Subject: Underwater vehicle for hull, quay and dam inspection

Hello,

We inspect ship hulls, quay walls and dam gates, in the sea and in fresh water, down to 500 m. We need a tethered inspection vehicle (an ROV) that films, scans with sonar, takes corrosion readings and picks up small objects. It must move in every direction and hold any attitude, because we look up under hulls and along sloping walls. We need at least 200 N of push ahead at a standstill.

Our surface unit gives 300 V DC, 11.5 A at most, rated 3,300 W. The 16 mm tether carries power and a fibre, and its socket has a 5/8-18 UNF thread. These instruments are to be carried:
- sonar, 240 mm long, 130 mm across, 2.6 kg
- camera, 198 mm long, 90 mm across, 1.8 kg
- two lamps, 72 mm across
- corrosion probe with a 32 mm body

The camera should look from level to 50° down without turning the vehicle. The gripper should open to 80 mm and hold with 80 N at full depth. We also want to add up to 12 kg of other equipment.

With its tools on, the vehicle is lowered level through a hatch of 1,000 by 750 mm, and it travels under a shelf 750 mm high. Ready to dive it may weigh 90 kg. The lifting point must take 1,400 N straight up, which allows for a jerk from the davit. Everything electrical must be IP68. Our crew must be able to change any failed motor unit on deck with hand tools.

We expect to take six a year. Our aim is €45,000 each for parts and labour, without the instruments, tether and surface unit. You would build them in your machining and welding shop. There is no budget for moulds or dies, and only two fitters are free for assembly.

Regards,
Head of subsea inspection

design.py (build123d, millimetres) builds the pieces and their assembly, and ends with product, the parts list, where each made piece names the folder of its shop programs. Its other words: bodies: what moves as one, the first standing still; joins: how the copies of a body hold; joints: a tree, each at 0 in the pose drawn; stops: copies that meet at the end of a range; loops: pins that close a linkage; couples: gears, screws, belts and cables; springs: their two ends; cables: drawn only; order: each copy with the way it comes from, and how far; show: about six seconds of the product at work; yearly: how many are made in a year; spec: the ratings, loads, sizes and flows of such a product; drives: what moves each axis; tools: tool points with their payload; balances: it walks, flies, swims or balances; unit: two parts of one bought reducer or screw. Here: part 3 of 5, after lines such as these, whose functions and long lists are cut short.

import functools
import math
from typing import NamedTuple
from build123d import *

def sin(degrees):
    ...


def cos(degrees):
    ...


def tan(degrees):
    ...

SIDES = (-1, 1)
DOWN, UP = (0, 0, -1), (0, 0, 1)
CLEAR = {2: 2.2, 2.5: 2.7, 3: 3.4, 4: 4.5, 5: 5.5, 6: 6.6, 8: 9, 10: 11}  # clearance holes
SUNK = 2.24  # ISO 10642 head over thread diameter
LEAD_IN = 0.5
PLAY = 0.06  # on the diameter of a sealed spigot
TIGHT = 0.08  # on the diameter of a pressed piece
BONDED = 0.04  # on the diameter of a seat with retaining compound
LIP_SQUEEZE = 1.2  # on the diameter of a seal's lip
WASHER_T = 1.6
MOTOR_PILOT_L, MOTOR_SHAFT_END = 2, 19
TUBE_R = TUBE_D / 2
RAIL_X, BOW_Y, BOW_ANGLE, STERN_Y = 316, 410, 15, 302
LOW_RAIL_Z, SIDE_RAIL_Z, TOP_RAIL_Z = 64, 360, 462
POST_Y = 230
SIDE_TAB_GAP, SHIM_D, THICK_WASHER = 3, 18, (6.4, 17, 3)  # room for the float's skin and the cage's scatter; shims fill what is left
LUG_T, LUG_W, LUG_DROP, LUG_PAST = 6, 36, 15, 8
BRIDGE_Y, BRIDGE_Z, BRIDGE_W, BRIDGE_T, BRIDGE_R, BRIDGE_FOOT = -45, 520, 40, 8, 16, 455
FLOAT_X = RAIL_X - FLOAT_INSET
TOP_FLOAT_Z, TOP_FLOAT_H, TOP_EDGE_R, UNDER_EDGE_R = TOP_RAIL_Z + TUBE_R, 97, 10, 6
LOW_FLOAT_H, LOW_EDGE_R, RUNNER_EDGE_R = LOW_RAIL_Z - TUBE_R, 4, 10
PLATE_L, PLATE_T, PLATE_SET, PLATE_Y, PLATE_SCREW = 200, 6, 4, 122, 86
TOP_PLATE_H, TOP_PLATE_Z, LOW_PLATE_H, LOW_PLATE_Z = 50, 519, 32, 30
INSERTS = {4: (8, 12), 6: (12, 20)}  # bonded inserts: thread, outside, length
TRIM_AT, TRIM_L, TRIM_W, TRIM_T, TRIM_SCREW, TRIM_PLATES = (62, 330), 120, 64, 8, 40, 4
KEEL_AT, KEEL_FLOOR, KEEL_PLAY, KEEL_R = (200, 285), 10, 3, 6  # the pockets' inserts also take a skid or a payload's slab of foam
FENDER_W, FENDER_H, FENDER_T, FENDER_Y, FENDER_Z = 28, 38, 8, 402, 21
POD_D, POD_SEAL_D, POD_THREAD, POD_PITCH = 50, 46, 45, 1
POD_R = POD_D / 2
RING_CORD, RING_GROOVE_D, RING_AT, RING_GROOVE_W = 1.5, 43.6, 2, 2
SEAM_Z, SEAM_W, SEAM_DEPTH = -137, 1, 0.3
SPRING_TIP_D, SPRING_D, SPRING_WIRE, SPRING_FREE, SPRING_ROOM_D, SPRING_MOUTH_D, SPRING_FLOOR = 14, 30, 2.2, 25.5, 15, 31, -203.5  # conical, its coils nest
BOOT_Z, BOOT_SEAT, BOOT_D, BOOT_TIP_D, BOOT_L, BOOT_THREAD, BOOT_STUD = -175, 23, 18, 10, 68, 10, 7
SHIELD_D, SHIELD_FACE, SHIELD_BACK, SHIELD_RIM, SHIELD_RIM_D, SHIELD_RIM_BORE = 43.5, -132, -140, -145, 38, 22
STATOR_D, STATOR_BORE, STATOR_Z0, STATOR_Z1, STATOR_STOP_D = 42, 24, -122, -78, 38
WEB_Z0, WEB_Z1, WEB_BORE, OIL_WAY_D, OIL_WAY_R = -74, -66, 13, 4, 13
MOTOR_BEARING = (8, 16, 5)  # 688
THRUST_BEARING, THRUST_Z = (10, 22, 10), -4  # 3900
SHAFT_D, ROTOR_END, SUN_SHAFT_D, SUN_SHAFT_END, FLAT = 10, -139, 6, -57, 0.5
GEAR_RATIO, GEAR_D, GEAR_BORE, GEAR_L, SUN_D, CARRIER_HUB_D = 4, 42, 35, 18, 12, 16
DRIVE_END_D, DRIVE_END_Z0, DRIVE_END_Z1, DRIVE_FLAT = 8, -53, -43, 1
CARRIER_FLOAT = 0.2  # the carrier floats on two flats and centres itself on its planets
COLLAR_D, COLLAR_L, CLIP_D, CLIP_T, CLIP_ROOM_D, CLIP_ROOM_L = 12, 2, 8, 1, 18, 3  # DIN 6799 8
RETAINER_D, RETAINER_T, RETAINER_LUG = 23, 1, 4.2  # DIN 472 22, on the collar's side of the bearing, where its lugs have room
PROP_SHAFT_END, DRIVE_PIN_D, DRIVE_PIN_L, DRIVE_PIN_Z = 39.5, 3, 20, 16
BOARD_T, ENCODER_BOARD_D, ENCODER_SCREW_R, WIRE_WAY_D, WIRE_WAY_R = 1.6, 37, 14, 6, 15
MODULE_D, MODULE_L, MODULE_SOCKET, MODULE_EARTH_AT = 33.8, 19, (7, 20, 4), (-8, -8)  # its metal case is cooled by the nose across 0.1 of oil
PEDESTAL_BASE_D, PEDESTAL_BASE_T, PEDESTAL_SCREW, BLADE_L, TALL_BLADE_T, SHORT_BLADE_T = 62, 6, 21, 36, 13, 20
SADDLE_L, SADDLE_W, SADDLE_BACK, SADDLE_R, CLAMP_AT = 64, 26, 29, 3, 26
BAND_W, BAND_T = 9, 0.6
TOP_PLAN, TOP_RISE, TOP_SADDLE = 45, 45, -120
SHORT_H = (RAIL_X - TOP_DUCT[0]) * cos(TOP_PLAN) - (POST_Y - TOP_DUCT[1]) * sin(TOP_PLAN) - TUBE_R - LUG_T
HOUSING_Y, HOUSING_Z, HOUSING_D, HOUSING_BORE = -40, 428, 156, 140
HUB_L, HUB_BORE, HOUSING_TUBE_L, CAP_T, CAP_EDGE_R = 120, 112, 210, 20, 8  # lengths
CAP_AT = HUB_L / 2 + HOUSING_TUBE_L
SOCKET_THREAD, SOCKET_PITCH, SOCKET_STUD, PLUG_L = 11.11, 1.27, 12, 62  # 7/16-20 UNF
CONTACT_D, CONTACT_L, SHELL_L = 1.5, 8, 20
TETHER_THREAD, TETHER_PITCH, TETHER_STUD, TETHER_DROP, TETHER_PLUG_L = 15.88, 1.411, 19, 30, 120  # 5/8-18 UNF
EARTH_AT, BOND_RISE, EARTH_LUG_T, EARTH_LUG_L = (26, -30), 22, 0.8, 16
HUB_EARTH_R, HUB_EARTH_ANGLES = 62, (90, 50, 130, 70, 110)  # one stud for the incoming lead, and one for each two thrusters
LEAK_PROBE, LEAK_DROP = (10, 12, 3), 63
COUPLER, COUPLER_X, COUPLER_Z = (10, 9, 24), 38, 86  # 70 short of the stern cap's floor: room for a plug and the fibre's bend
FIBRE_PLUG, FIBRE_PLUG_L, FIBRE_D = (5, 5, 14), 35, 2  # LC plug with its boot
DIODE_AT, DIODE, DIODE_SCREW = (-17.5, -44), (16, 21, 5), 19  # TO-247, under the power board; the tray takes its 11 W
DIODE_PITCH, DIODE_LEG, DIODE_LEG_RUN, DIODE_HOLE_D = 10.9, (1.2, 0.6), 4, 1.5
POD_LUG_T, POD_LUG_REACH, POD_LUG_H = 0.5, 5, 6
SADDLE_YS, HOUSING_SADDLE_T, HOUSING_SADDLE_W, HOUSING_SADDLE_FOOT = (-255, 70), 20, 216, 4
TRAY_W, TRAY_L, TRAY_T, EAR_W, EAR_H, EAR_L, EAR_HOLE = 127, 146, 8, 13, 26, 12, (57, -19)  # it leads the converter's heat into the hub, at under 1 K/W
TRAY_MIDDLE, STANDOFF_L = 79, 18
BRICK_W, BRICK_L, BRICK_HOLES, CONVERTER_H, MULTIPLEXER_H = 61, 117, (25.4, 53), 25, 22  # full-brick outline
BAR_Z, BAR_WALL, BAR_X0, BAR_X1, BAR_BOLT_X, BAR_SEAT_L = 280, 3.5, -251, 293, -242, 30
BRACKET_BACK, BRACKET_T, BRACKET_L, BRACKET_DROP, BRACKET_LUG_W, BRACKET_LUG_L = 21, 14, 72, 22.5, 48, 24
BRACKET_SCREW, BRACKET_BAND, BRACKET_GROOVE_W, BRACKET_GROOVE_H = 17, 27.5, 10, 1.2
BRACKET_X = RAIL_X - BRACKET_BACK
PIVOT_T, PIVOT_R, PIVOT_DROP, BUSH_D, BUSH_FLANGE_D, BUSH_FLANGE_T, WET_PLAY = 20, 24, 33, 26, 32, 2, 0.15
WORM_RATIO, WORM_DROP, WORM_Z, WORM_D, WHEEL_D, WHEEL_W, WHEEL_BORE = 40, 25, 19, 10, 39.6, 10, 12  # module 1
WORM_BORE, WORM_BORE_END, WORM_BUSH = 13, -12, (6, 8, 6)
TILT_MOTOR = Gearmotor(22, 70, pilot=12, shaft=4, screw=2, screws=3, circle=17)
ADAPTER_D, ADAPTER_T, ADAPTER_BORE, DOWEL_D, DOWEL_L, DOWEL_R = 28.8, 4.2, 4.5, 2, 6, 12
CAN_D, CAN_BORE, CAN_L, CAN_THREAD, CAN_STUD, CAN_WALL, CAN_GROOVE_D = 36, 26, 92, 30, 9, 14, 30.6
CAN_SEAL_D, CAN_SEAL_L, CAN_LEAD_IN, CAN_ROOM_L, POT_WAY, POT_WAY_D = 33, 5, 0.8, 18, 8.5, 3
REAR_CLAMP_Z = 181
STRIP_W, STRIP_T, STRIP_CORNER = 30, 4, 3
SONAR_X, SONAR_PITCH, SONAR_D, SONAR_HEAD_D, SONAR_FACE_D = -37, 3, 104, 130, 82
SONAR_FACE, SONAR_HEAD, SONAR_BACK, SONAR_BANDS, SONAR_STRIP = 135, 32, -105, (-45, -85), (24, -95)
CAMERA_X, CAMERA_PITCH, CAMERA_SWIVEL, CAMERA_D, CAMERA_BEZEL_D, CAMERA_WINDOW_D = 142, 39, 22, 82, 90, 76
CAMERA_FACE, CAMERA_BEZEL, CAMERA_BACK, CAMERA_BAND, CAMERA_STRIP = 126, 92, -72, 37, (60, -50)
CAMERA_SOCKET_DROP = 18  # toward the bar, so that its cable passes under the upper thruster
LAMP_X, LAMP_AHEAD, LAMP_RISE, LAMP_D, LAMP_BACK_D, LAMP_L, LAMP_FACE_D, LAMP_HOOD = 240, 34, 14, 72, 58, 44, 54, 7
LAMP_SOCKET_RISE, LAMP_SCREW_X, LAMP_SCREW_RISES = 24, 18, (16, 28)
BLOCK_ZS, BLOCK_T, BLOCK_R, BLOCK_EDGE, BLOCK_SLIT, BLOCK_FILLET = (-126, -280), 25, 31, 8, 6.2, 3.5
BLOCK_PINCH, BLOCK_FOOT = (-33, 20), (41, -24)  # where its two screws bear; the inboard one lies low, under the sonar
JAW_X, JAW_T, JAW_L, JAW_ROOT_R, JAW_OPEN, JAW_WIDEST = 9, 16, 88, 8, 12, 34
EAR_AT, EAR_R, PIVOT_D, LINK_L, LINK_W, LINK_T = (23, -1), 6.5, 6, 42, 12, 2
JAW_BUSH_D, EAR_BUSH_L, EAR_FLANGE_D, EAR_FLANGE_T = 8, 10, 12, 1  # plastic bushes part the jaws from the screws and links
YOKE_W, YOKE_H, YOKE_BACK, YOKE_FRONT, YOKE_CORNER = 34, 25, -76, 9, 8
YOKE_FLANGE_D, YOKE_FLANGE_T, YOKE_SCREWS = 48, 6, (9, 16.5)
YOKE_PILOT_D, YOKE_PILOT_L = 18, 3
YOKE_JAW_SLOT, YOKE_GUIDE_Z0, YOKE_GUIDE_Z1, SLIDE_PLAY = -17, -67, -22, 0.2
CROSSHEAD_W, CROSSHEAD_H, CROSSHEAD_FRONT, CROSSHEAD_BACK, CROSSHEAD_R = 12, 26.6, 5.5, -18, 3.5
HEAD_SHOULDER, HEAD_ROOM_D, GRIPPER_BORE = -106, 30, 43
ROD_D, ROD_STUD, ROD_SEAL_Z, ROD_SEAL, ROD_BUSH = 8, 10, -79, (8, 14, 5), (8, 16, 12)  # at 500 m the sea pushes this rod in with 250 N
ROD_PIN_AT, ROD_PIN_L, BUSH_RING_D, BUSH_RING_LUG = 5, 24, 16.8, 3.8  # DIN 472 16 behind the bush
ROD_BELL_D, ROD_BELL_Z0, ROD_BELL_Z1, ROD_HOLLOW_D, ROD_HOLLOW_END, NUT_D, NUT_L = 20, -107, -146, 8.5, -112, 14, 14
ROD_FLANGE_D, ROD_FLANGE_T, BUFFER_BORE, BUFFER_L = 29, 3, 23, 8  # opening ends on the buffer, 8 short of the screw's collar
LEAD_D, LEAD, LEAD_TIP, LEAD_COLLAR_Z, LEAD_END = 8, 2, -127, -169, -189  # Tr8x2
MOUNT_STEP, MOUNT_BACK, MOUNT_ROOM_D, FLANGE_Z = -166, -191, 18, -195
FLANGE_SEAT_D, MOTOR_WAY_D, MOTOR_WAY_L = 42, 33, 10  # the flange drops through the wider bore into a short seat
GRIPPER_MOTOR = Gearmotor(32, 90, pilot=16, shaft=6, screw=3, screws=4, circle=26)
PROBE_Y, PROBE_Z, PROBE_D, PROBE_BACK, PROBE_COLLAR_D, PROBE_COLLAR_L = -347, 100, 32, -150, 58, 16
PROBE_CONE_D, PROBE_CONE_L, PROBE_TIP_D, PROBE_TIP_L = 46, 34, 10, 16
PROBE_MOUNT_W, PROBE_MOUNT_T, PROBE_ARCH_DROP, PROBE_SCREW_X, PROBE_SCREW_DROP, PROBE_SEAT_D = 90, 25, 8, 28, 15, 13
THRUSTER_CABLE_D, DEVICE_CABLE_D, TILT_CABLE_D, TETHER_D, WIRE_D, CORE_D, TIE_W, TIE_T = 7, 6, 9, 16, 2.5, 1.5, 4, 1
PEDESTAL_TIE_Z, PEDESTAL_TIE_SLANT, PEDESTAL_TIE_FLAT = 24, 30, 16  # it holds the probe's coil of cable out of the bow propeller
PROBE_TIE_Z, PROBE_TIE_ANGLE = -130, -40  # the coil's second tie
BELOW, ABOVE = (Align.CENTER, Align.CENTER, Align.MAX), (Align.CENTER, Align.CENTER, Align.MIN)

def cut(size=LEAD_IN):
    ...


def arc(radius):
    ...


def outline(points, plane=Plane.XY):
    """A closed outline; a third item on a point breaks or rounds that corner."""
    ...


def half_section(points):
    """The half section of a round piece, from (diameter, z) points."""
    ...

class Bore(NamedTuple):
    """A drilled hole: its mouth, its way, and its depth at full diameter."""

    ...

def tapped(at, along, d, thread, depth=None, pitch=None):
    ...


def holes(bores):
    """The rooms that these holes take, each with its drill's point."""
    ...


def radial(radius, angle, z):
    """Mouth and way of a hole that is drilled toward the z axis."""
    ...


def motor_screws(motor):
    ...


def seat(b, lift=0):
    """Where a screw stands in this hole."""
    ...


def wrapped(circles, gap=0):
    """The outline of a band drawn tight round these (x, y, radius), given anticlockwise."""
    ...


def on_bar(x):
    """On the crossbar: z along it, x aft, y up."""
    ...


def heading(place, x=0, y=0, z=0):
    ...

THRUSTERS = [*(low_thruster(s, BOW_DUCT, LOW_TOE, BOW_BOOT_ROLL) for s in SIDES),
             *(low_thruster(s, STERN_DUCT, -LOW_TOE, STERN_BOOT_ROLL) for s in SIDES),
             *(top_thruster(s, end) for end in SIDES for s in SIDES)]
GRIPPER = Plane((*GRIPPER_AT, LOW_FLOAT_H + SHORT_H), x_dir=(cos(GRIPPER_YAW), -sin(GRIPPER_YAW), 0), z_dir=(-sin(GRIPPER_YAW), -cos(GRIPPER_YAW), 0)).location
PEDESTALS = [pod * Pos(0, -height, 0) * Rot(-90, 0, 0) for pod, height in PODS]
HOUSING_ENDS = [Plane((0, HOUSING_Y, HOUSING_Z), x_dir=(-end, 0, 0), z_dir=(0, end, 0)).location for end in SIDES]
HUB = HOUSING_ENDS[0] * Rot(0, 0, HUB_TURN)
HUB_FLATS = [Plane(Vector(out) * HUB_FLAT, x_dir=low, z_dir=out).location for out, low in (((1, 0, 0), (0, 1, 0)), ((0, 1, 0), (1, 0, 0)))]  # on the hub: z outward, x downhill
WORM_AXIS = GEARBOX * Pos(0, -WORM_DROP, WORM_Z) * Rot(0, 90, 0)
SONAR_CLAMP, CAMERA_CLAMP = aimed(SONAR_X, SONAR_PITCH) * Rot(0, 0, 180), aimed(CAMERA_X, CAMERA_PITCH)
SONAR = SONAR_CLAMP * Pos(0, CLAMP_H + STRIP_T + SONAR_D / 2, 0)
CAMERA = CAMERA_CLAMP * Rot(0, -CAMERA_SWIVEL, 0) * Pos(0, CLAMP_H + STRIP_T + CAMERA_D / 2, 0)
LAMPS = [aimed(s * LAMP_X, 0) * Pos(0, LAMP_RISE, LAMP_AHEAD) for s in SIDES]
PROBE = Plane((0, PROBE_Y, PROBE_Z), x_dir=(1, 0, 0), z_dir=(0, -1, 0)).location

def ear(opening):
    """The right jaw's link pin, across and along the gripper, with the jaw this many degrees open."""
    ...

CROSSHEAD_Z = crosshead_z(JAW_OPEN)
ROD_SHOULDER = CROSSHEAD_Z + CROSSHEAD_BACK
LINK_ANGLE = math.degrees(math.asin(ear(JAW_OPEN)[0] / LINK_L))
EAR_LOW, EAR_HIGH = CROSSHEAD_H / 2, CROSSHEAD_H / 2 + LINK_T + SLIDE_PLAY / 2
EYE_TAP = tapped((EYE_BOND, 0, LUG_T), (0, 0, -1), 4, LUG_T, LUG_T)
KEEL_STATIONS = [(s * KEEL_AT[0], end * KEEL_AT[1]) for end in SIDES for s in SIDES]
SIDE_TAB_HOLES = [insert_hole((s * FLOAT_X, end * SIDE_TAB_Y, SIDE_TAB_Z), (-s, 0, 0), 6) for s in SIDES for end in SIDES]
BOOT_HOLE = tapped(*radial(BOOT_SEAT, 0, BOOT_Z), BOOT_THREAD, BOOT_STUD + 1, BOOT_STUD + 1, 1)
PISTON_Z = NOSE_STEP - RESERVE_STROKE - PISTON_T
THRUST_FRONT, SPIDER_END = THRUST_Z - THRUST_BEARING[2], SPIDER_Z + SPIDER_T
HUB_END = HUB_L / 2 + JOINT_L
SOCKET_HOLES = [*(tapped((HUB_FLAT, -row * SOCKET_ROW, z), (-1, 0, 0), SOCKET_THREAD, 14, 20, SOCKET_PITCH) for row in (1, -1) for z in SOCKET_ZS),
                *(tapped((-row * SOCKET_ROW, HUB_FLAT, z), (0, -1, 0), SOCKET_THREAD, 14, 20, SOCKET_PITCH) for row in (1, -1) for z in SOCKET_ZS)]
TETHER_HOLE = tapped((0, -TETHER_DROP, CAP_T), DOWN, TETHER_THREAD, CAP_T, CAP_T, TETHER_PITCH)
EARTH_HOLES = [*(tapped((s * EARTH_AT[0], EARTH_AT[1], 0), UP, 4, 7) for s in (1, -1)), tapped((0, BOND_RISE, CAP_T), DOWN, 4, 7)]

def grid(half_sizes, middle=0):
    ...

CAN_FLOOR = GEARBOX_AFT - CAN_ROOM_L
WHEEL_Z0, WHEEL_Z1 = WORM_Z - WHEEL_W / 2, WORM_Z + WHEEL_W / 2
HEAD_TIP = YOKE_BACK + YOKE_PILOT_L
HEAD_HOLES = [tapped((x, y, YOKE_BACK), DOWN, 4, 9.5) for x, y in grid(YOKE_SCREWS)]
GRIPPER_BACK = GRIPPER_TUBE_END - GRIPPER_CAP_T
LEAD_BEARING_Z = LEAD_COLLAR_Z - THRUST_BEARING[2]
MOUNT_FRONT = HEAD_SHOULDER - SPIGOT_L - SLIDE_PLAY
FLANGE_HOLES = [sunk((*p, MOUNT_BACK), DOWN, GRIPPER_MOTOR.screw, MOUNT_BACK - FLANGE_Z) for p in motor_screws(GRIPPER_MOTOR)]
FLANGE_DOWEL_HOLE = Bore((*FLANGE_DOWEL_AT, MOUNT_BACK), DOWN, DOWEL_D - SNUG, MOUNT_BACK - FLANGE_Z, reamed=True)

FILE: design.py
def make_motor_flange():
    """It slips into its seat; the dowel keeps it from turning, and the bearing sleeve holds it down."""
    bore, outside = GRIPPER_MOTOR.pilot + PLAY, FLANGE_SEAT_D - PLAY
    with BuildPart() as part:
        revolve(half_section([(bore, FLANGE_Z, cut(0.3)), (outside, FLANGE_Z, cut(0.3)), (outside, MOUNT_BACK), (bore, MOUNT_BACK)]))
        add(holes([*FLANGE_HOLES, FLANGE_DOWEL_HOLE]), mode=Mode.SUBTRACT)
    return part.part


def make_bearing_sleeve():
    """It is shut in between the motor's flange and the head."""
    outside, seat_d, groove = GRIPPER_BORE - PLAY, THRUST_BEARING[1], LEAD_COLLAR_Z + RETAINER_T + 0.1
    with BuildPart() as part:
        revolve(half_section([(HEAD_ROOM_D, MOUNT_FRONT), (outside, MOUNT_FRONT), (outside, MOUNT_BACK, cut()), (MOUNT_ROOM_D, MOUNT_BACK), (MOUNT_ROOM_D, LEAD_BEARING_Z),
                              (seat_d, LEAD_BEARING_Z), (seat_d, LEAD_COLLAR_Z), (RETAINER_D, LEAD_COLLAR_Z), (RETAINER_D, groove), (seat_d, groove),
                              (seat_d, MOUNT_STEP, cut()), (HEAD_ROOM_D, MOUNT_STEP)]))
    return part.part


ROD_PIN_HOLE = Bore(*radial(ROD_D / 2, 90, ROD_SHOULDER + ROD_PIN_AT), DRIVE_PIN_D + 0.1, ROD_D)


def make_push_rod():
    """Its plain end is pushed into the crosshead, turned until the holes meet, and pinned."""
    rod, nut_floor, flange = ROD_D - PLAY, ROD_BELL_Z1 + NUT_L, ROD_BELL_Z1 + ROD_FLANGE_T
    with BuildPart() as part:
        revolve(half_section([(0, ROD_SHOULDER + ROD_STUD), (rod, ROD_SHOULDER + ROD_STUD, cut()), (rod, ROD_BELL_Z0), (ROD_BELL_D, ROD_BELL_Z0, cut()),
                              (ROD_BELL_D, flange), (ROD_FLANGE_D, flange), (ROD_FLANGE_D, ROD_BELL_Z1, cut()),
                              (NUT_D + BONDED, ROD_BELL_Z1, cut()), (NUT_D + BONDED, nut_floor), (ROD_HOLLOW_D, nut_floor), (ROD_HOLLOW_D, ROD_HOLLOW_END), (0, ROD_HOLLOW_END + 0.3 * ROD_HOLLOW_D)]))
        add(holes([ROD_PIN_HOLE]), mode=Mode.SUBTRACT)
    return part.part


YOKE_FLANGE_Z, YOKE_PILOT_FLOOR = YOKE_BACK + YOKE_FLANGE_T, HEAD_TIP + LEAD_IN
YOKE_NECK = Bore((0, 0, YOKE_BACK), UP, ROD_D + 1, YOKE_GUIDE_Z0 - YOKE_BACK + 2)
YOKE_SCREW_HOLES = [Bore(b.at, UP, CLEAR[4], YOKE_FLANGE_T) for b in HEAD_HOLES]
YOKE_HOLES = [Bore((s * JAW_X, YOKE_H / 2, 0), (0, -1, 0), PIVOT_D, YOKE_H, reamed=True) for s in SIDES]


def yoke_plan():
    half = YOKE_W / 2
    return outline([(-half, YOKE_FLANGE_Z), (half, YOKE_FLANGE_Z), (half, YOKE_FRONT, arc(YOKE_CORNER)), (-half, YOKE_FRONT, arc(YOKE_CORNER))], Plane.XZ)


def yoke_guide():
    half, corner = (CROSSHEAD_W + SLIDE_PLAY) / 2, arc(CROSSHEAD_R - 0.2)
    return outline([(-half, YOKE_GUIDE_Z0, corner), (half, YOKE_GUIDE_Z0, corner), (half, YOKE_GUIDE_Z1, corner), (-half, YOKE_GUIDE_Z1, corner)], Plane.XZ)


def make_yoke():
    with BuildPart() as part:
        revolve(half_section([(0, YOKE_PILOT_FLOOR), (YOKE_PILOT_D, YOKE_PILOT_FLOOR), (YOKE_PILOT_D, YOKE_BACK, cut()), (YOKE_FLANGE_D, YOKE_BACK),
                              (YOKE_FLANGE_D, YOKE_FLANGE_Z), (0, YOKE_FLANGE_Z)]))
        extrude(yoke_plan(), YOKE_H / 2, both=True)
        extrude(yoke_guide(), YOKE_H, both=True, mode=Mode.SUBTRACT)
        with Locations((0, 0, YOKE_JAW_SLOT)):
            Box(2 * YOKE_W, JAW_T + SLIDE_PLAY, YOKE_W, align=ABOVE, mode=Mode.SUBTRACT)
        add(holes([YOKE_NECK, *YOKE_SCREW_HOLES, *YOKE_HOLES]), mode=Mode.SUBTRACT)
    return part.part


CROSSHEAD_SEAT = Bore((0, 0, CROSSHEAD_BACK), UP, ROD_D + 0.1, ROD_STUD)
CROSSHEAD_HOLES = [Bore((0, CROSSHEAD_H / 2, z), (0, -1, 0), d, CROSSHEAD_H, reamed=True) for z, d in ((0, PIVOT_D), (CROSSHEAD_BACK + ROD_PIN_AT, DRIVE_PIN_D - TIGHT))]


def crosshead_plan():
    half = CROSSHEAD_W / 2
    return outline([(x, z, arc(CROSSHEAD_R if z > 0 else 1)) for x, z in ((-half, CROSSHEAD_BACK), (half, CROSSHEAD_BACK), (half, CROSSHEAD_FRONT), (-half, CROSSHEAD_FRONT))], Plane.XZ)


def make_crosshead():
    with BuildPart() as part:
        extrude(crosshead_plan(), CROSSHEAD_H / 2, both=True)
        with Locations(CROSSHEAD_SEAT.at):
            Cylinder(CROSSHEAD_SEAT.d / 2, CROSSHEAD_SEAT.depth, align=ABOVE, mode=Mode.SUBTRACT)
        add(holes(CROSSHEAD_HOLES), mode=Mode.SUBTRACT)
    return part.part


JAW_KNEE, JAW_GRIP_ARC, JAW_TIP_L, JAW_THROAT_R = 34, (15, 44), 7, 4.5
BOSS_LOW, BOSS_HIGH = EAR_FLANGE_T - EAR_LOW, EAR_HIGH - EAR_FLANGE_T
JAW_HOLES = [Bore((0, 0, JAW_T / 2), DOWN, JAW_BUSH_D, JAW_T, reamed=True), Bore((*EAR_AT, BOSS_HIGH), DOWN, JAW_BUSH_D, BOSS_HIGH - BOSS_LOW, reamed=True),
             *(Bore((x, y, JAW_T / 2), DOWN, 4, JAW_T) for x, y in ((20, 17), (22, 33), (21, 49)))]


def jaw_plan():
    """Shut, with its pivot at the origin and its tip along y."""
    heel, tip = (EAR_AT[0] + EAR_R, EAR_AT[1]), (-JAW_X, JAW_L)
    with BuildSketch() as sketch:
        with BuildLine():
            Line(heel, (heel[0], JAW_KNEE))
            TangentArc((heel[0], JAW_KNEE), tip, tangent=(0, 1))
            Line(tip, (-JAW_X, JAW_L - JAW_TIP_L))
            ThreePointArc((-JAW_X, JAW_L - JAW_TIP_L), JAW_GRIP_ARC, (0, 0))
            Line((0, 0), heel)
        make_face()
        add(wrapped([(0, 0, JAW_ROOT_R), (*EAR_AT, EAR_R)]))
        fillet(sketch.vertices().sort_by_distance((JAW_ROOT_R / 2, JAW_ROOT_R, 0))[0], JAW_THROAT_R)
    return sketch.sketch


def make_jaw():
    with BuildPart() as part:
        extrude(jaw_plan(), JAW_T / 2, both=True)
        with Locations((*EAR_AT, BOSS_LOW)):
            Cylinder(EAR_FLANGE_D / 2, BOSS_HIGH - BOSS_LOW, align=ABOVE)
        add(holes(JAW_HOLES), mode=Mode.SUBTRACT)
    return part.part

LINK_HOLES = [Bore((0, y, LINK_T), DOWN, PIVOT_D + 0.05, LINK_T, reamed=True) for y in (0, LINK_L)]


def make_link():
    with BuildPart() as part:
        with BuildSketch():
            with Locations((0, LINK_L / 2)):
                SlotCenterToCenter(LINK_L, LINK_W, rotation=90)
        extrude(amount=LINK_T)
        add(holes(LINK_HOLES), mode=Mode.SUBTRACT)
    return part.part


BLOCK_HOLES = [Bore((x, y, 0), (0, -1, 0), CLEAR[6], SHORT_H + y) for x, y in (BLOCK_PINCH, BLOCK_FOOT)]
BLOCK_X0, BLOCK_X1 = BLOCK_PINCH[0] - BLOCK_EDGE, BLOCK_FOOT[0] + BLOCK_EDGE


def gripper_block_plan():
    ear, foot = BLOCK_PINCH[1], BLOCK_FOOT[1]
    with BuildSketch() as sketch:
        add(outline([(BLOCK_X0, -SHORT_H), (BLOCK_X1, -SHORT_H), (BLOCK_X1, foot, arc(2)), (BLOCK_R, foot, arc(BLOCK_FILLET)), (BLOCK_R, 0), (0, ear), (BLOCK_X0, ear, arc(2))]))
        Circle(BLOCK_R)
        fillet(sketch.vertices().sort_by_distance((-POD_R, ear, 0))[0], BLOCK_FILLET)
    return sketch.sketch


def make_gripper_block():
    """A slit collar, which its outboard screw draws shut."""
    with BuildPart() as part:
        with BuildSketch():
            add(gripper_block_plan())
            Circle(POD_R, mode=Mode.SUBTRACT)
            Rectangle(POD_D, BLOCK_SLIT, align=(Align.MAX, Align.CENTER), mode=Mode.SUBTRACT)
        extrude(amount=BLOCK_T / 2, both=True)
        add(holes(BLOCK_HOLES), mode=Mode.SUBTRACT)
    return part.part


# ---------------------------------------------------------------- probe mount

PROBE_BASE, PROBE_TOP = LOW_FLOAT_H - PROBE_Z, PROBE_MOUNT_W / 2 - PROBE_ARCH_DROP
PROBE_MOUNT_HOLES = [Bore((s * PROBE_SCREW_X, -PROBE_SCREW_DROP, 0), (0, -1, 0), CLEAR[6], -PROBE_BASE - PROBE_SCREW_DROP) for s in SIDES]
PROBE_SET_HOLE = tapped((0, PROBE_TOP, 0), (0, -1, 0), 6, PROBE_TOP - PROBE_D / 2 + 1, PROBE_TOP - PROBE_D / 2 + 1)


def probe_mount_plan():
    with BuildSketch() as sketch:
        with Locations((0, -PROBE_ARCH_DROP)):
            Circle(PROBE_MOUNT_W / 2)
            split(bisect_by=Plane.XZ.offset(PROBE_ARCH_DROP), keep=Keep.BOTTOM)
            Rectangle(PROBE_MOUNT_W, -PROBE_BASE - PROBE_ARCH_DROP, align=(Align.CENTER, Align.MAX))
    return sketch.sketch


def make_probe_mount():
    with BuildPart() as part:
        extrude(probe_mount_plan(), PROBE_MOUNT_T / 2, both=True)
        Hole((PROBE_D + WET_PLAY) / 2)
        with Locations(*[seat(b) for b in PROBE_MOUNT_HOLES]):
            Cylinder(PROBE_SEAT_D / 2, PROBE_MOUNT_W, align=ABOVE, mode=Mode.SUBTRACT)
        add(holes([*PROBE_MOUNT_HOLES, PROBE_SET_HOLE]), mode=Mode.SUBTRACT)
    return part.part


# ---------------------------------------------------------------- bought parts

CAP_HEADS = {2.5: (4.5, 2), 3: (5.5, 2.5), 4: (7, 3), 5: (8.5, 4), 6: (10, 5), 8: (13, 6)}  # ISO 4762: head, key
BUTTON_HEADS = {2: (3.5, 1.3, 1.3), 3: (5.7, 1.65, 2), 4: (7.6, 2.2, 2.5), 5: (9.5, 2.75, 3), 6: (10.5, 3.3, 4)}  # ISO 7380: head, height, key
LOCK_NUTS = {5: (8, 4.7, 6.2), 6: (10, 5.2, 7), 8: (13, 6.8, 9.2), 10: (16, 8.4, 11.4)}  # ISO 7040: across flats, hexagon, height


def turned(points):
    with BuildPart() as part:
        revolve(half_section(points))
    return part.part


def ring(bore, outside, z0, z1):
    return turned([(bore, z0), (outside, z0), (outside, z1), (bore, z1)])


def keyed(points, key, top, depth):
    """A round piece with a hexagon socket."""
    with BuildPart() as part:
        revolve(half_section(points))
        with BuildSketch(Plane.XY.offset(top)):
            RegularPolygon(key / 2, 6, major_radius=False)
        extrude(amount=-depth, mode=Mode.SUBTRACT)
    return part.part


def cap_screw(d, length):
    head, key = CAP_HEADS[d]
    return keyed([(0, -length), (d, -length, cut(d / 10)), (d, 0), (head, 0), (head, d, cut(d / 10)), (0, d)], key, d, 0.55 * d)


def button_screw(d, length):
    head, height, key = BUTTON_HEADS[d]
    return keyed([(0, -length), (d, -length, cut(d / 10)), (d, 0), (head, 0), (head, 0.2 * height), (0.8 * head, 0.7 * height), (0.48 * head, height), (0, height)], key, height, 0.6 * height)


def sunk_screw(d, length):
    return keyed([(0, -length), (d, -length, cut(d / 10)), (d, (1 - SUNK) * d / 2), (SUNK * d, 0), (0, 0)], BUTTON_HEADS[d][2], 0, 0.45 * d)


def shoulder_screw(length):
    return keyed([(0, -length - 9), (5, -length - 9, cut()), (5, -length), (PIVOT_D, -length), (PIVOT_D, 0), (10, 0), (10, 4.5, cut()), (0, 4.5)], 3, 4.5, 2.5)


def nut(d, flats, hexagon, height):
    with BuildPart() as part:
        with BuildSketch():
            RegularPolygon(flats / 2, 6, major_radius=False)
        extrude(amount=hexagon)
        if height > hexagon:
            with Locations((0, 0, hexagon)):
                Cone(0.47 * flats, 0.4 * flats, height - hexagon, align=ABOVE)
        Hole(d / 2)
    return part.part


def o_ring(bore, cord):
    with BuildPart() as part:
        Torus((bore + cord) / 2, cord / 2)
    return part.part


def insert(size):
    d, length = INSERTS[size]
    return turned([(size, 0), (d, 0), (d, -length), (0, -length), (0, 1.5 - length), (size, 1.5 - length)])


def ball_row(bearing, play=0):
    bore, outside, width = bearing
    with BuildPart() as part:
        with Locations((0, 0, width / 2)):
            Torus((bore + outside) / 4, 0.14 * (outside - bore) + play)
    return part.part


def inner_ring(bearing):
    bore, outside, width = bearing
    with BuildPart() as part:
        revolve(half_section([(bore, 0, cut(0.3)), (bore + 0.32 * (outside - bore), 0), (bore + 0.32 * (outside - bore), width), (bore, width, cut(0.3))]))
        add(ball_row(bearing, PLAY / 2), mode=Mode.SUBTRACT)
    return part.part


def outer_ring(bearing):
    """With its balls and shields."""
    bore, outside, width = bearing
    inner, lip = bore + 0.37 * (outside - bore), outside - 0.28 * (outside - bore)
    with BuildPart() as part:
        revolve(half_section([(inner, 0.3), (lip, 0.3), (lip, 0), (outside, 0, cut(0.3)), (outside, width, cut(0.3)), (lip, width), (lip, width - 0.3), (inner, width - 0.3)]))
        add(ball_row(bearing))
    return part.part


def lip_seal(sizes):
    bore, outside, width = sizes
    lip = bore - LIP_SQUEEZE
    return turned([(bore + 3, 0), (outside, 0, cut()), (outside, width, cut()), (bore + 3, width), (lip, width - 1), (bore + 2, width / 2), (lip, 1)])


def bush(sizes):
    bore, outside, length = sizes
    return turned([(bore + 0.02, 0, cut(0.3)), (outside, 0, cut(0.3)), (outside, length, cut(0.3)), (bore + 0.02, length, cut(0.3))])


def open_ring(bore, outside, thickness, gap):
    with BuildPart() as part:
        Cylinder(outside / 2, thickness, align=ABOVE)
        Hole(bore / 2)
        Box(outside, gap, thickness, align=(Align.MIN, Align.CENTER, Align.MIN), mode=Mode.SUBTRACT)
    return part.part


def bore_ring(groove, lug, thickness=RETAINER_T, width=1.75, gap=5):
    """DIN 472, as it sits in its groove, with the lugs for the pliers."""
    reach, aside = groove / 2 - lug / 2, (gap + lug) / 2
    with BuildPart() as part:
        add(open_ring(groove - 2 * width, groove, thickness, gap))
        with Locations(*[(math.sqrt(reach**2 - aside**2), s * aside) for s in SIDES]):
            Cylinder(lug / 2 - 0.05, thickness, align=ABOVE)
            Hole(lug / 5)
    return part.part


def piston_spring():
    """The room that its coils take."""
    length = PISTON_Z - SPRING_FLOOR
    return turned([(SPRING_TIP_D - 2 * SPRING_WIRE, 0), (SPRING_TIP_D, 0), (SPRING_D, length), (SPRING_D - 2 * SPRING_WIRE, length)])


def ear_bush():
    """Its flange stands on z = 0."""
    bore, end = PIVOT_D + 0.05, EAR_FLANGE_T - EAR_BUSH_L
    return turned([(bore, end), (JAW_BUSH_D, end, cut(0.3)), (JAW_BUSH_D, 0), (EAR_FLANGE_D, 0), (EAR_FLANGE_D, EAR_FLANGE_T), (bore, EAR_FLANGE_T, cut(0.3))])


def with_flat_bore(points, d, flat, z0, z1, play=BONDED, sides=(1,)):
    with BuildPart() as part:
        revolve(half_section(points))
        with BuildSketch(Plane.XY.offset(z0)):
            Circle((d + play) / 2)
            for s in sides:
                split(bisect_by=Plane((s * ((d + play) / 2 - flat), 0, 0), z_dir=(-s, 0, 0)))
        extrude(amount=z1 - z0, mode=Mode.SUBTRACT)
    return part.part


def flat_shaft(d, z0, z1):
    with BuildPart() as part:
        with BuildSketch(Plane.XY.offset(z0)):
            Circle(d / 2)
            split(bisect_by=Plane.YZ.offset(d / 2 - FLAT), keep=Keep.BOTTOM)
        extrude(amount=z1 - z0)
    return part.part


WINDING_D, WINDING_BORE, WINDING_Z = 37, 26, STATOR_Z0 - 6


def stator():
    return turned([(WINDING_BORE, WINDING_Z), (WINDING_D, WINDING_Z, cut(1)), (WINDING_D, STATOR_Z0), (STATOR_D, STATOR_Z0), (STATOR_D, STATOR_Z1, cut()), (WINDING_D, STATOR_Z1),
                   (WINDING_D, STATOR_Z1 + 3, cut(1)), (WINDING_BORE, STATOR_Z1 + 3), (STATOR_BORE, STATOR_Z1), (STATOR_BORE, STATOR_Z0)])


def gear_ring():
    return turned([(GEAR_BORE, WEB_Z1), (GEAR_D, WEB_Z1, cut()), (GEAR_D, WEB_Z1 + GEAR_L), (GEAR_BORE, WEB_Z1 + GEAR_L)])


def sun_gear():
    z0 = WEB_Z1 + LEAD_IN
    return with_flat_bore([(0, z0), (SUN_D, z0), (SUN_D, SUN_SHAFT_END), (0, SUN_SHAFT_END)], SUN_SHAFT_D, FLAT, z0, SUN_SHAFT_END)


def planet_carrier():
    """It is shut in between the sun's face and the ends of the shaft's flats."""
    z0, z1, room, floor, end = WEB_Z1 + 1, WEB_Z1 + GEAR_L - 1, SUN_D + 0.6, SUN_SHAFT_END + CARRIER_FLOAT, DRIVE_END_Z1 - 1 - CARRIER_FLOAT
    return with_flat_bore([(0, floor), (room, floor), (room, z0), (GEAR_BORE - 0.6, z0), (GEAR_BORE - 0.6, z1), (CARRIER_HUB_D, z1),
                           (CARRIER_HUB_D, end), (0, end)], DRIVE_END_D, DRIVE_FLAT, DRIVE_END_Z0 - LEAD_IN, DRIVE_END_Z1, CARRIER_FLOAT, SIDES)


ENCODER_BOARD_Z = SHIELD_RIM - BOARD_T
MODULE_BACK = ENCODER_BOARD_Z - MODULE_L
MODULE_PLUG_Z, MODULE_EARTH_HOLE = MODULE_BACK - MODULE_SOCKET[2], tapped((*MODULE_EARTH_AT, MODULE_BACK), UP, 3, 6.5)


def drive_module():
    """The phases and the oil pass through the notch in its side."""
    with BuildPart() as part:
        revolve(half_section([(0, MODULE_BACK), (MODULE_D, MODULE_BACK, cut(0.3)), (MODULE_D, ENCODER_BOARD_Z), (SHIELD_RIM_BORE, ENCODER_BOARD_Z),
                              (SHIELD_RIM_BORE, ENCODER_BOARD_Z - 1), (0, ENCODER_BOARD_Z - 1)]))
        with Locations((0, 0, MODULE_BACK)):
            Box(*MODULE_SOCKET, align=BELOW)
        with BuildSketch(Plane.XY.offset(MODULE_BACK)):
            with Locations((0, WIRE_WAY_R + WIRE_WAY_D)):
                SlotCenterToCenter(2 * WIRE_WAY_D, WIRE_WAY_D, rotation=90)
            with GridLocations(2 * ENCODER_SCREW_R, 0, 2, 1):
                Circle(CLEAR[2.5] / 2)
        extrude(amount=MODULE_L, mode=Mode.SUBTRACT)
        add(holes([MODULE_EARTH_HOLE]), mode=Mode.SUBTRACT)
    return part.part


def small_case(sizes):
    with BuildPart() as part:
        Box(*sizes, align=ABOVE)
    return part.part


def cable_boot():
    return turned([(0, -BOOT_STUD), (BOOT_THREAD, -BOOT_STUD), (BOOT_THREAD, 0), (BOOT_D - 0.5, 0), (BOOT_D - 0.5, BOOT_L / 3, arc(40)), (BOOT_TIP_D, BOOT_L, arc(1)), (0, BOOT_L)])


def worm_housing():
    return turned([(6, -6), (7.2, -6), (7.2, 6), (6, 6), (6, 11, cut(0.3)), (0, 11), (0, 10.4), (4.8, 10.4), (4.8, 5.4), (6, 5.4)])


def hose_clamp(circles, angle, width=BAND_W):
    """A band round these circles, with its worm housing on the first of them."""
    radius = circles[0][2] + BAND_T
    with BuildPart() as part:
        with BuildSketch():
            add(wrapped(circles, BAND_T))
            add(wrapped(circles), mode=Mode.SUBTRACT)
        extrude(amount=width / 2, both=True)
        with Locations(Rot(0, 0, angle) * Pos(radius + 3, 0, 0) * Rot(-90, 0, 0)):
            add(worm_housing())
    return part.part


def pod_clamp():
    x, y = SADDLE_W / 2 - SADDLE_R, SADDLE_R - SADDLE_BACK
    return hose_clamp([(0, 0, POD_R), (-x, y, SADDLE_R), (x, y, SADDLE_R)], -22)


def post_clamp():
    y = BRACKET_GROOVE_H - BRACKET_BACK
    near = BRACKET_T - BRACKET_BACK
    return hose_clamp([(0, 0, TUBE_R + 0.05), (-TUBE_R, near, 0.06), (-TUBE_R + 0.01, y, 0.06), (TUBE_R - 0.01, y, 0.06), (TUBE_R, near, 0.06)], 15)


def instrument_clamp(d, width):
    y = -d / 2 - STRIP_T
    return hose_clamp([(0, 0, d / 2), (-STRIP_W / 2, y, 0.05), (STRIP_W / 2, y, 0.05)], -40, width)


TIE_REACH, TIE_HEAD, COIL_D = TUBE_R + THRUSTER_CABLE_D / 2 + 0.2, (4, 3), DEVICE_CABLE_D + 0.4
BLADE_TIE_REACH, PROBE_TIE_REACH = (TALL_BLADE_T + COIL_D) / 2, (PROBE_D + COIL_D) / 2


def cable_tie(reach, d, r=TUBE_R):
    circles = [(0, 0, r), (reach, 0, d / 2)]
    with BuildPart() as part:
        with BuildSketch():
            add(wrapped(circles, TIE_T))
            with Locations((0, r + 2)):
                Rectangle(*TIE_HEAD)
            add(wrapped(circles), mode=Mode.SUBTRACT)
        extrude(amount=TIE_W / 2, both=True)
    return part.part


def pedestal_tie():
    """It lies aslant round the blade, across the level cable."""
    r, end = TALL_BLADE_T / 2, (BLADE_L - TALL_BLADE_T) / 2
    circles = [(0, -end, r), *((BLADE_TIE_REACH, s * PEDESTAL_TIE_FLAT / 2, COIL_D / 2) for s in SIDES), (0, end, r)]
    with BuildPart() as part:
        with BuildSketch():
            add(wrapped(circles, TIE_T))
            with Locations((-r - 2, 0)):
                Rectangle(*TIE_HEAD, rotation=90)
            add(wrapped(circles), mode=Mode.SUBTRACT)
        extrude(amount=BLADE_L, both=True)
        Box(2 * BLADE_L, 2 * BLADE_L, TIE_W, rotation=(PEDESTAL_TIE_SLANT, 0, 0), mode=Mode.INTERSECT)
    return part.part


def contacts(kind):
    """One empty place in the circle keys the plug."""
    return [(kind.circle / 2 * cos(a), kind.circle / 2 * sin(a), SHELL_L) for a in (360 * k / (kind.contacts + 1) for k in range(kind.contacts))]


def bulkhead(shell, thread_d=SOCKET_THREAD, stud=SOCKET_STUD, size=1):
    with BuildPart() as part:
        revolve(half_section([(0, -stud), (thread_d, -stud, cut()), (thread_d, 0), (shell * size, 0), (shell * size, SHELL_L * size), (0, SHELL_L * size)]))
        with BuildSketch():
            RegularPolygon(9.5 * size, 6, major_radius=False, rotation=30)
        extrude(amount=6 * size)
    return part.part


def socket(kind):
    with BuildPart() as part:
        add(bulkhead(kind.shell))
        with Locations(*contacts(kind)):
            Cylinder(CONTACT_D / 2, CONTACT_L, align=BELOW, mode=Mode.SUBTRACT)
    return part.part


def plug(kind):
    with BuildPart() as part:
        revolve(half_section([(0, SHELL_L), (kind.shell, SHELL_L), (kind.shell, 44, arc(10)), (9, PLUG_L), (0, PLUG_L)]))
        with Locations(*contacts(kind)):
            Cylinder(CONTACT_D / 2, CONTACT_L - LEAD_IN, align=BELOW)
    return part.part


def locking_sleeve(kind):
    with BuildPart() as part:
        revolve(half_section([(kind.shell, 8), (kind.sleeve, 8, cut()), (kind.sleeve, 38, cut(1.5)), (kind.shell, 38)]))
        with Locations((0, 0, 14)), PolarLocations(kind.sleeve / 2 + 0.75, 8):
            Cylinder(1.5, 24, align=ABOVE, mode=Mode.SUBTRACT)
    return part.part


def fibre_plug():
    """What stands out of the coupler: the body with its latch, and the boot."""
    with BuildPart() as part:
        Box(*FIBRE_PLUG, align=ABOVE)
        with Locations((0, -FIBRE_PLUG[1] / 2, 0)):
            Box(FIBRE_PLUG[0] / 2, FIBRE_PLUG[1], FIBRE_PLUG[2] / 2, align=ABOVE)
        with Locations((0, 0, FIBRE_PLUG[2])):
            Cone(FIBRE_PLUG[0] / 2 - 0.2, FIBRE_D / 2 + 0.4, FIBRE_PLUG_L - FIBRE_PLUG[2], align=ABOVE)
    return part.part


def blocking_diode():
    """It lies on z = 0; its legs are bent up through the board on the x axis."""
    with BuildPart() as part:
        with Locations((0, DIODE_LEG_RUN, 0)):
            Box(*DIODE, align=(Align.CENTER, Align.MIN, Align.MIN))
        with Locations(*[(s * DIODE_PITCH / 2, 0, DIODE[2] / 2) for s in SIDES]):
            Box(DIODE_LEG[0], DIODE_LEG_RUN, DIODE_LEG[1], align=(Align.CENTER, Align.MIN, Align.MIN))
            Box(*DIODE_LEG, STANDOFF_L - TRAY_T - DIODE[2] / 2 + BOARD_T + 1, align=ABOVE)
        with Locations((0, DIODE_SCREW, 0)):
            Hole(CLEAR[3] / 2)
    return part.part


def tether_plug():
    return turned([(0, 28), (34, 28, cut(1)), (34, 70, arc(20)), (TETHER_D + 4, TETHER_PLUG_L), (0, TETHER_PLUG_L)])


def earth_lug():
    with BuildPart() as part:
        extrude(wrapped([(0, 0, 4), (0, EARTH_LUG_L - 4, 2)]), EARTH_LUG_T)
        Hole(4.3 / 2)
        with Locations((0, EARTH_LUG_L, 2)):
            Cylinder(2, EARTH_LUG_L / 2, rotation=(90, 0, 0), align=ABOVE)
    return part.part


def pod_lug():
    with BuildPart() as part:
        extrude(wrapped([(0, 0, 2.75), (0, POD_LUG_REACH, 1.25)]), POD_LUG_T)
        Hole(3.2 / 2)
        with Locations((0, POD_LUG_REACH, 0)):
            Cylinder(1.2, POD_LUG_H, align=ABOVE)
    return part.part


def dowel(d, length):
    return turned([(0, 0), (d, 0, cut(d / 10)), (d, length, cut(d / 10)), (0, length)])


def brick(height):
    with BuildPart() as part:
        Box(BRICK_W, height, BRICK_L, align=(Align.CENTER, Align.MAX, Align.CENTER))
        add(holes(BRICK_TAPS), mode=Mode.SUBTRACT)
    return part.part


BRICK_TAPS = [tapped((x, 0, z), (0, -1, 0), 3, 8) for x, z in grid(BRICK_HOLES)]


def motor_taps(motor):
    return [tapped((*p, 0), DOWN, motor.screw, 2 * motor.screw + 1) for p in motor_screws(motor)]


def gearmotor(motor):
    """Its mounting face lies on z = 0, its pilot toward +z."""
    bore = motor.shaft + 0.1
    with BuildPart() as part:
        revolve(half_section([(0, -motor.length), (motor.d, -motor.length, cut(1)), (motor.d, 0, cut(0.3)), (motor.pilot, 0), (motor.pilot, MOTOR_PILOT_L, cut(0.3)),
                              (bore, MOTOR_PILOT_L), (bore, -5), (0, -5)]))
        add(holes(motor_taps(motor)), mode=Mode.SUBTRACT)
    return part.part


MOTOR_FACE = CAN_FLOOR + ADAPTER_T


def worm():
    """Along z from the gearmotor's face."""
    z0, z1, tip = ADAPTER_T + SLIDE_PLAY / 2, MOTOR_FACE - WORM_BORE_END - SLIDE_PLAY / 2, MOTOR_FACE - WORM_BORE_END + WORM_BUSH[2]
    return with_flat_bore([(0, z0), (WORM_D, z0), (WORM_D, z1), (WORM_BUSH[0] - 0.03, z1), (WORM_BUSH[0] - 0.03, tip, cut()), (0, tip)], TILT_MOTOR.shaft, FLAT, z0, MOTOR_SHAFT_END + 1)


def worm_wheel():
    return with_flat_bore([(0, WHEEL_Z0), (WHEEL_D, WHEEL_Z0, cut(1)), (WHEEL_D, WHEEL_Z1, cut(1)), (WHEEL_BORE + 1, WHEEL_Z1), (WHEEL_BORE + 1, WHEEL_Z1 - 1), (0, WHEEL_Z1 - 1)],
                          WHEEL_BORE, DRIVE_FLAT - 0.2, WHEEL_Z0, WHEEL_Z1)


def lead_screw():
    groove, collar = LEAD_BEARING_Z - CLIP_T - 0.05, LEAD_COLLAR_Z + 3
    return with_flat_bore([(0, LEAD_TIP), (LEAD_D, LEAD_TIP, cut()), (LEAD_D, collar), (COLLAR_D, collar), (COLLAR_D, LEAD_COLLAR_Z), (SHAFT_D, LEAD_COLLAR_Z), (SHAFT_D, LEAD_BEARING_Z),
                           (CLIP_D, LEAD_BEARING_Z), (CLIP_D, groove), (SHAFT_D, groove), (SHAFT_D, LEAD_END, cut()), (0, LEAD_END)], GRIPPER_MOTOR.shaft, FLAT, LEAD_END, FLANGE_Z + MOTOR_SHAFT_END + 1)


def socket_tap(x, y, z):
    return tapped((x, y, z), UP, SOCKET_THREAD, SOCKET_STUD + 1, SOCKET_STUD + 1, SOCKET_PITCH)


SONAR_TAP, CAMERA_TAP, PROBE_TAP = socket_tap(0, 0, SONAR_BACK), socket_tap(0, -CAMERA_SOCKET_DROP, CAMERA_BACK), socket_tap(0, 0, PROBE_BACK)
LAMP_TAPS = [socket_tap(0, LAMP_SOCKET_RISE - LAMP_RISE, 0), *(tapped((s * LAMP_SCREW_X, y - LAMP_RISE, 0), UP, 4, 12) for s in SIDES for y in LAMP_SCREW_RISES)]


def sonar():
    shoulder = SONAR_FACE - 55
    with BuildPart() as part:
        with BuildSketch(Plane.XZ):
            with BuildLine():
                Polyline((SONAR_FACE_D / 2, SONAR_FACE), (0, SONAR_FACE), (0, SONAR_BACK), (SONAR_D / 2 - 3, SONAR_BACK), (SONAR_D / 2, SONAR_BACK + 3),
                         (SONAR_D / 2, SONAR_HEAD), (SONAR_HEAD_D / 2, SONAR_HEAD + 14), (SONAR_HEAD_D / 2, shoulder))
                TangentArc((SONAR_HEAD_D / 2, shoulder), (SONAR_FACE_D / 2, SONAR_FACE), tangent=(0, 1))
            make_face()
        revolve()
        with Locations((0, 0, SONAR_FACE)), GridLocations(37, 66, 2, 2):
            Hole(2.2, 4)
        add(holes([SONAR_TAP]), mode=Mode.SUBTRACT)
    return part.part


WINDOW_Z = CAMERA_FACE - 12


def camera():
    grooves = [(d, z + step) for z in (CAMERA_BEZEL + 8, CAMERA_BEZEL + 14) for d, step in ((CAMERA_BEZEL_D, 0), (CAMERA_BEZEL_D - 2, 1), (CAMERA_BEZEL_D, 2))]
    with BuildPart() as part:
        revolve(half_section([(0, CAMERA_BACK), (CAMERA_D, CAMERA_BACK, arc(5)), (CAMERA_D, CAMERA_BEZEL - 4), (CAMERA_BEZEL_D, CAMERA_BEZEL), *grooves,
                              (CAMERA_BEZEL_D, CAMERA_FACE, cut(1.5)), (CAMERA_WINDOW_D + 4, CAMERA_FACE), (CAMERA_WINDOW_D, WINDOW_Z + 6), (CAMERA_WINDOW_D, WINDOW_Z), (0, WINDOW_Z)]))
        add(holes([CAMERA_TAP]), mode=Mode.SUBTRACT)
    return part.part


LED_Z = LAMP_L - LAMP_HOOD - 3


def lamp():
    seam = [(d, LED_Z - 2 + step) for d, step in ((LAMP_D, -SEAM_W / 2), (LAMP_D - SEAM_W, 0), (LAMP_D, SEAM_W / 2))]
    with BuildPart() as part:
        revolve(half_section([(0, 0), (LAMP_BACK_D, 0, cut(1)), (LAMP_BACK_D, 12), (LAMP_D, 22, arc(8)), *seam, (LAMP_D, LAMP_L, arc(4)), (LAMP_FACE_D + 7, LAMP_L),
                              (LAMP_FACE_D, LAMP_L - LAMP_HOOD), (LAMP_FACE_D, LED_Z), (0, LED_Z)]))
        add(holes(LAMP_TAPS), mode=Mode.SUBTRACT)
    return part.part


def led_face():
    with BuildPart() as part:
        with Locations((0, 0, LED_Z)):
            Cylinder(LAMP_FACE_D / 2, 3, align=ABOVE)
        for radius, count in ((0, 1), (10, 6), (20, 12)):
            with Locations((0, 0, LED_Z + 3)), PolarLocations(radius, count):
                Cone(3, 1.5, 1.5, align=ABOVE)
    return part.part


PROBE_COLLAR_END = PROBE_MOUNT_T / 2 + PROBE_COLLAR_L
PROBE_CONE_END = PROBE_COLLAR_END + PROBE_CONE_L


def probe_body():
    with BuildPart() as part:
        revolve(half_section([(0, PROBE_BACK), (PROBE_D, PROBE_BACK, cut(1)), (PROBE_D, PROBE_MOUNT_T / 2), (PROBE_COLLAR_D, PROBE_MOUNT_T / 2),
                              (PROBE_COLLAR_D, PROBE_COLLAR_END, arc(4)), (0, PROBE_COLLAR_END)]))
        add(holes([PROBE_TAP]), mode=Mode.SUBTRACT)
    return part.part


# ---------------------------------------------------------------- assembly

FLIP = Rot(180, 0, 0)
POSTS = [(s * RAIL_X, end * POST_Y) for end in SIDES for s in SIDES]
FRAMES = [t.frame for t in THRUSTERS]
LUGS = [Plane(p.position, x_dir=(s * sin(TOP_PLAN), end * cos(TOP_PLAN), 0), z_dir=Vector(s * sin(TOP_PLAN), end * cos(TOP_PLAN), 0).cross(Vector(UP))).location
        for p, (end, s) in zip(PEDESTALS[4:8], [(end, s) for end in SIDES for s in SIDES])]
LUGS = [lug * Pos(0, 0, -LUG_T if heading(lug, z=1).dot(heading(p, z=1)) > 0 else 0) for lug, p in zip(LUGS, PEDESTALS[4:8])]
TOP_FLOAT = Pos(0, 0, TOP_FLOAT_Z)
PLATE_PLACES = [[Plane((s * (FLOAT_X - PLATE_SET), end * PLATE_Y, z), x_dir=(0, 1, 0), z_dir=(s, 0, 0)).location for s in SIDES for end in SIDES] for z in (TOP_PLATE_Z, LOW_PLATE_Z)]
FENDER = Plane((0, -FENDER_Y, FENDER_Z), x_dir=(1, 0, 0), z_dir=(0, -1, 0)).location
NOSES = [t.frame * Rot(0, 0, t.boot) for t in THRUSTERS]
SPIDERS = [t.frame * Rot(0, 0, t.strut) for t in THRUSTERS]
BOOTS = [nose * seat(BOOT_HOLE) for nose in NOSES]
STRAPS = [HOUSING_ENDS[0] * Pos(0, 0, HOUSING_Y - y) for y in SADDLE_YS]
CAPS = [end * Pos(0, 0, CAP_AT) for end in HOUSING_ENDS]
TRAYS = [end * Pos(0, 0, HUB_END) for end in HOUSING_ENDS]
BOARDS = [tray * Pos(0, STANDOFF_L - TRAY_T, TRAY_MIDDLE) * Rot(-90, 0, 0) for tray in TRAYS]
BRICKS = [tray * Pos(0, -TRAY_T, TRAY_MIDDLE) for tray in TRAYS]
TETHER = CAPS[1] * seat(TETHER_HOLE)
EYE = Plane((-LUG_T / 2, STERN_Y, TOP_RAIL_Z), x_dir=(0, 1, 0), z_dir=(1, 0, 0)).location
EARTHS = [*(CAPS[1] * seat(b) for b in EARTH_HOLES[:2]), CAPS[1] * Pos(0, BOND_RISE, CAP_T) * Rot(0, 0, 180), EYE * Pos(*EYE_TAP.at) * Rot(0, 0, 180),
          *(TRAYS[1] * Rot(0, 0, a + 90) * Pos(0, -HUB_EARTH_R, 0) for a in HUB_EARTH_ANGLES)]  # stern cap inside twice and outside, cage, hub
POD_EARTHS = [nose * Pos(*MODULE_EARTH_HOLE.at) * Rot(0, 180, 0) for nose in NOSES]
KEY = Pos(0, BRIDGE_Y, BRIDGE_Z - BRIDGE_T) * Rot(180, 0, 0)
LEAK_PROBES = [tray * Pos(0, -LEAK_DROP, 0) for tray in TRAYS]
COUPLER_AT = TRAYS[1] * Pos(COUPLER_X, -TRAY_T - COUPLER[1] / 2, COUPLER_Z)
FIBRE_PLUGS = [COUPLER_AT * Rot(0, 180, 0), COUPLER_AT * Pos(0, 0, COUPLER[2])]  # the multiplexer's, the tether's
DIODE_SEAT = BOARDS[1] * Pos(*DIODE_AT, TRAY_T - STANDOFF_L)
SIDE_TABS = [Plane(b.at, x_dir=(0, -b.along[0], 0), z_dir=-Vector(b.along)).location * Pos(0, 0, SIDE_TAB_GAP) for b in SIDE_TAB_HOLES]
TRIM_STACK = [Pos(*TRIM_AT, LOW_FLOAT_H + (k + 1) * TRIM_T) * FLIP for k in range(TRIM_PLATES)]
KEEL_PLATE = Pos(*KEEL_STATIONS[-1], KEEL_FLOOR) * FLIP
BRACKETS = [Plane((s * BRACKET_X, -POST_Y, BAR_Z - BRACKET_DROP), x_dir=(0, s, 0), z_dir=(s, 0, 0)).location for s in SIDES]

PIVOT = on_bar(BRACKET_X) * Rot(0, 180, 0)
CAN = WORM_AXIS * Pos(0, 0, MOTOR_FACE + CAN_SEAL_L + CAN_STUD)
TILT_MOTOR_AT, GRIPPER_MOTOR_AT = WORM_AXIS * Pos(0, 0, MOTOR_FACE) * Rot(0, 180, 135), GRIPPER * Pos(0, 0, FLANGE_Z)
REAR_CLAMP = Plane((-RAIL_X, POST_Y, REAR_CLAMP_Z), x_dir=(0, 1, 0), z_dir=(0, 0, 1)).location
CLAMPS = [SONAR_CLAMP * Rot(0, 90, 0), CAMERA_CLAMP * Rot(0, 90, 0), REAR_CLAMP]
STRIPS = [place * Pos(0, -d / 2 - STRIP_T, 0) * Rot(-90, 0, 0) for place, d in ((SONAR, SONAR_D), (CAMERA, CAMERA_D))]
LAMP_CLAMPS = [on_bar(s * (LAMP_X - LAMP_SCREW_X)) for s in SIDES]
PORT_PLATES = [HUB * flat for flat in HUB_FLATS]
PORTS = [HUB * seat(b) for b in SOCKET_HOLES]  # -x side first; upper row, then lower; bow first
DEVICE_PORTS = [*(place * seat(LAMP_TAPS[0]) for place in LAMPS), SONAR * seat(SONAR_TAP), CAMERA * seat(CAMERA_TAP),
                CAN * Pos(0, 0, CAN_L), GRIPPER * Pos(0, 0, GRIPPER_BACK) * Rot(180, 0, 0), PROBE * seat(PROBE_TAP)]
*LAMP_PORTS, SONAR_PORT, CAMERA_PORT, TILT_PORT, GRIPPER_PORT, PROBE_PORT = DEVICE_PORTS
POWER_PORTS, SIGNAL_PORTS = PORTS[:4] + PORTS[8:12], PORTS[4:8] + PORTS[12:] + DEVICE_PORTS  # the upper rows carry 300 V
JAW_SIDES = [GRIPPER, GRIPPER * Rot(0, 0, 180)]
JAWS = [side * Pos(JAW_X, 0, 0) * Rot(0, JAW_OPEN, 0) * Rot(90, 0, 0) for side in JAW_SIDES]
CROSSHEAD = GRIPPER * Pos(0, 0, CROSSHEAD_Z)
LINKS = [side * Pos(0, y, CROSSHEAD_Z) * Rot(0, LINK_ANGLE, 0) * Rot(90, 0, 0) for side in JAW_SIDES for y in (EAR_LOW + LINK_T, -EAR_HIGH)]
PIVOT_SCREWS = [GRIPPER * seat(b) for b in YOKE_HOLES]
LINK_SCREW_L = 2 * (EAR_HIGH + LINK_T) + SLIDE_PLAY
LINK_SCREWS = [place * Pos(0, LINK_SCREW_L / 2, 0) * Rot(-90, 0, 0) for place in (CROSSHEAD, *(GRIPPER * Pos(s * ear(JAW_OPEN)[0], 0, ear(JAW_OPEN)[1]) for s in (1, -1)))]
POST_TIE_Z, RAIL_TIE_XS, SIDE_TIE_YS = 135, (-215, -110), ((-172, 1), (-100, -1), (-10, 1), (110, -1))  # a side tie's place, and whether its cable lies over or under the rail
POST_TIES = [Pos(x, y, POST_TIE_Z) * Rot(0, 0, -90 + math.copysign(45, -x)) for x, y in POSTS[:2]]
RAIL_TIES = [Plane((x, -BOW_Y - x * tan(BOW_ANGLE), TOP_RAIL_Z), x_dir=DOWN, z_dir=(cos(BOW_ANGLE), -sin(BOW_ANGLE), 0)).location * Rot(180, 0, 0) for x in RAIL_TIE_XS]
HIGH_TIES = [Pos(*POSTS[1], 398) * Rot(0, 0, 180), Pos(*POSTS[2], 243)]
SIDE_TIES = [Plane((s * RAIL_X, y, SIDE_RAIL_Z), x_dir=(-s, 0, over), z_dir=(0, s, 0)).location for s in SIDES for y, over in SIDE_TIE_YS]
PEDESTAL_TIE, PROBE_TIE = PEDESTALS[1] * Pos(0, 0, PEDESTAL_TIE_Z), PROBE * Pos(0, 0, PROBE_TIE_Z) * Rot(0, 0, PROBE_TIE_ANGLE)


def at(places, shape, inside=Location()):
    return [place * inside * shape for place in places]


def in_holes(places, bores, shape, lift=0):
    return [place * seat(b, lift) * shape for place in places for b in bores]


if __name__ == "__main__":
    pod_ring, lock_nut_5, lock_nut_8 = o_ring(RING_GROOVE_D - 0.6, RING_CORD), nut(5, *LOCK_NUTS[5]), nut(8, *LOCK_NUTS[8])
    washer_6 = ring(6.4, 12, 0, WASHER_T)
    ring_z, upper_places, lower_places = RING_AT + RING_GROOVE_W / 2, *PLATE_PLACES
    motor_bearings = [place * Pos(0, 0, z) for place in FRAMES for z in (WEB_Z0, SHIELD_FACE - MOTOR_BEARING[2])]
    thrust_bearings = [*(place * Pos(0, 0, THRUST_FRONT) for place in FRAMES), GRIPPER * Pos(0, 0, LEAD_BEARING_Z)]
    joints = [place * Pos(0, 0, z) * Rot(0, turn, 0) for place in HOUSING_ENDS for z, turn in ((HUB_L / 2, 0), (CAP_AT, 180))]
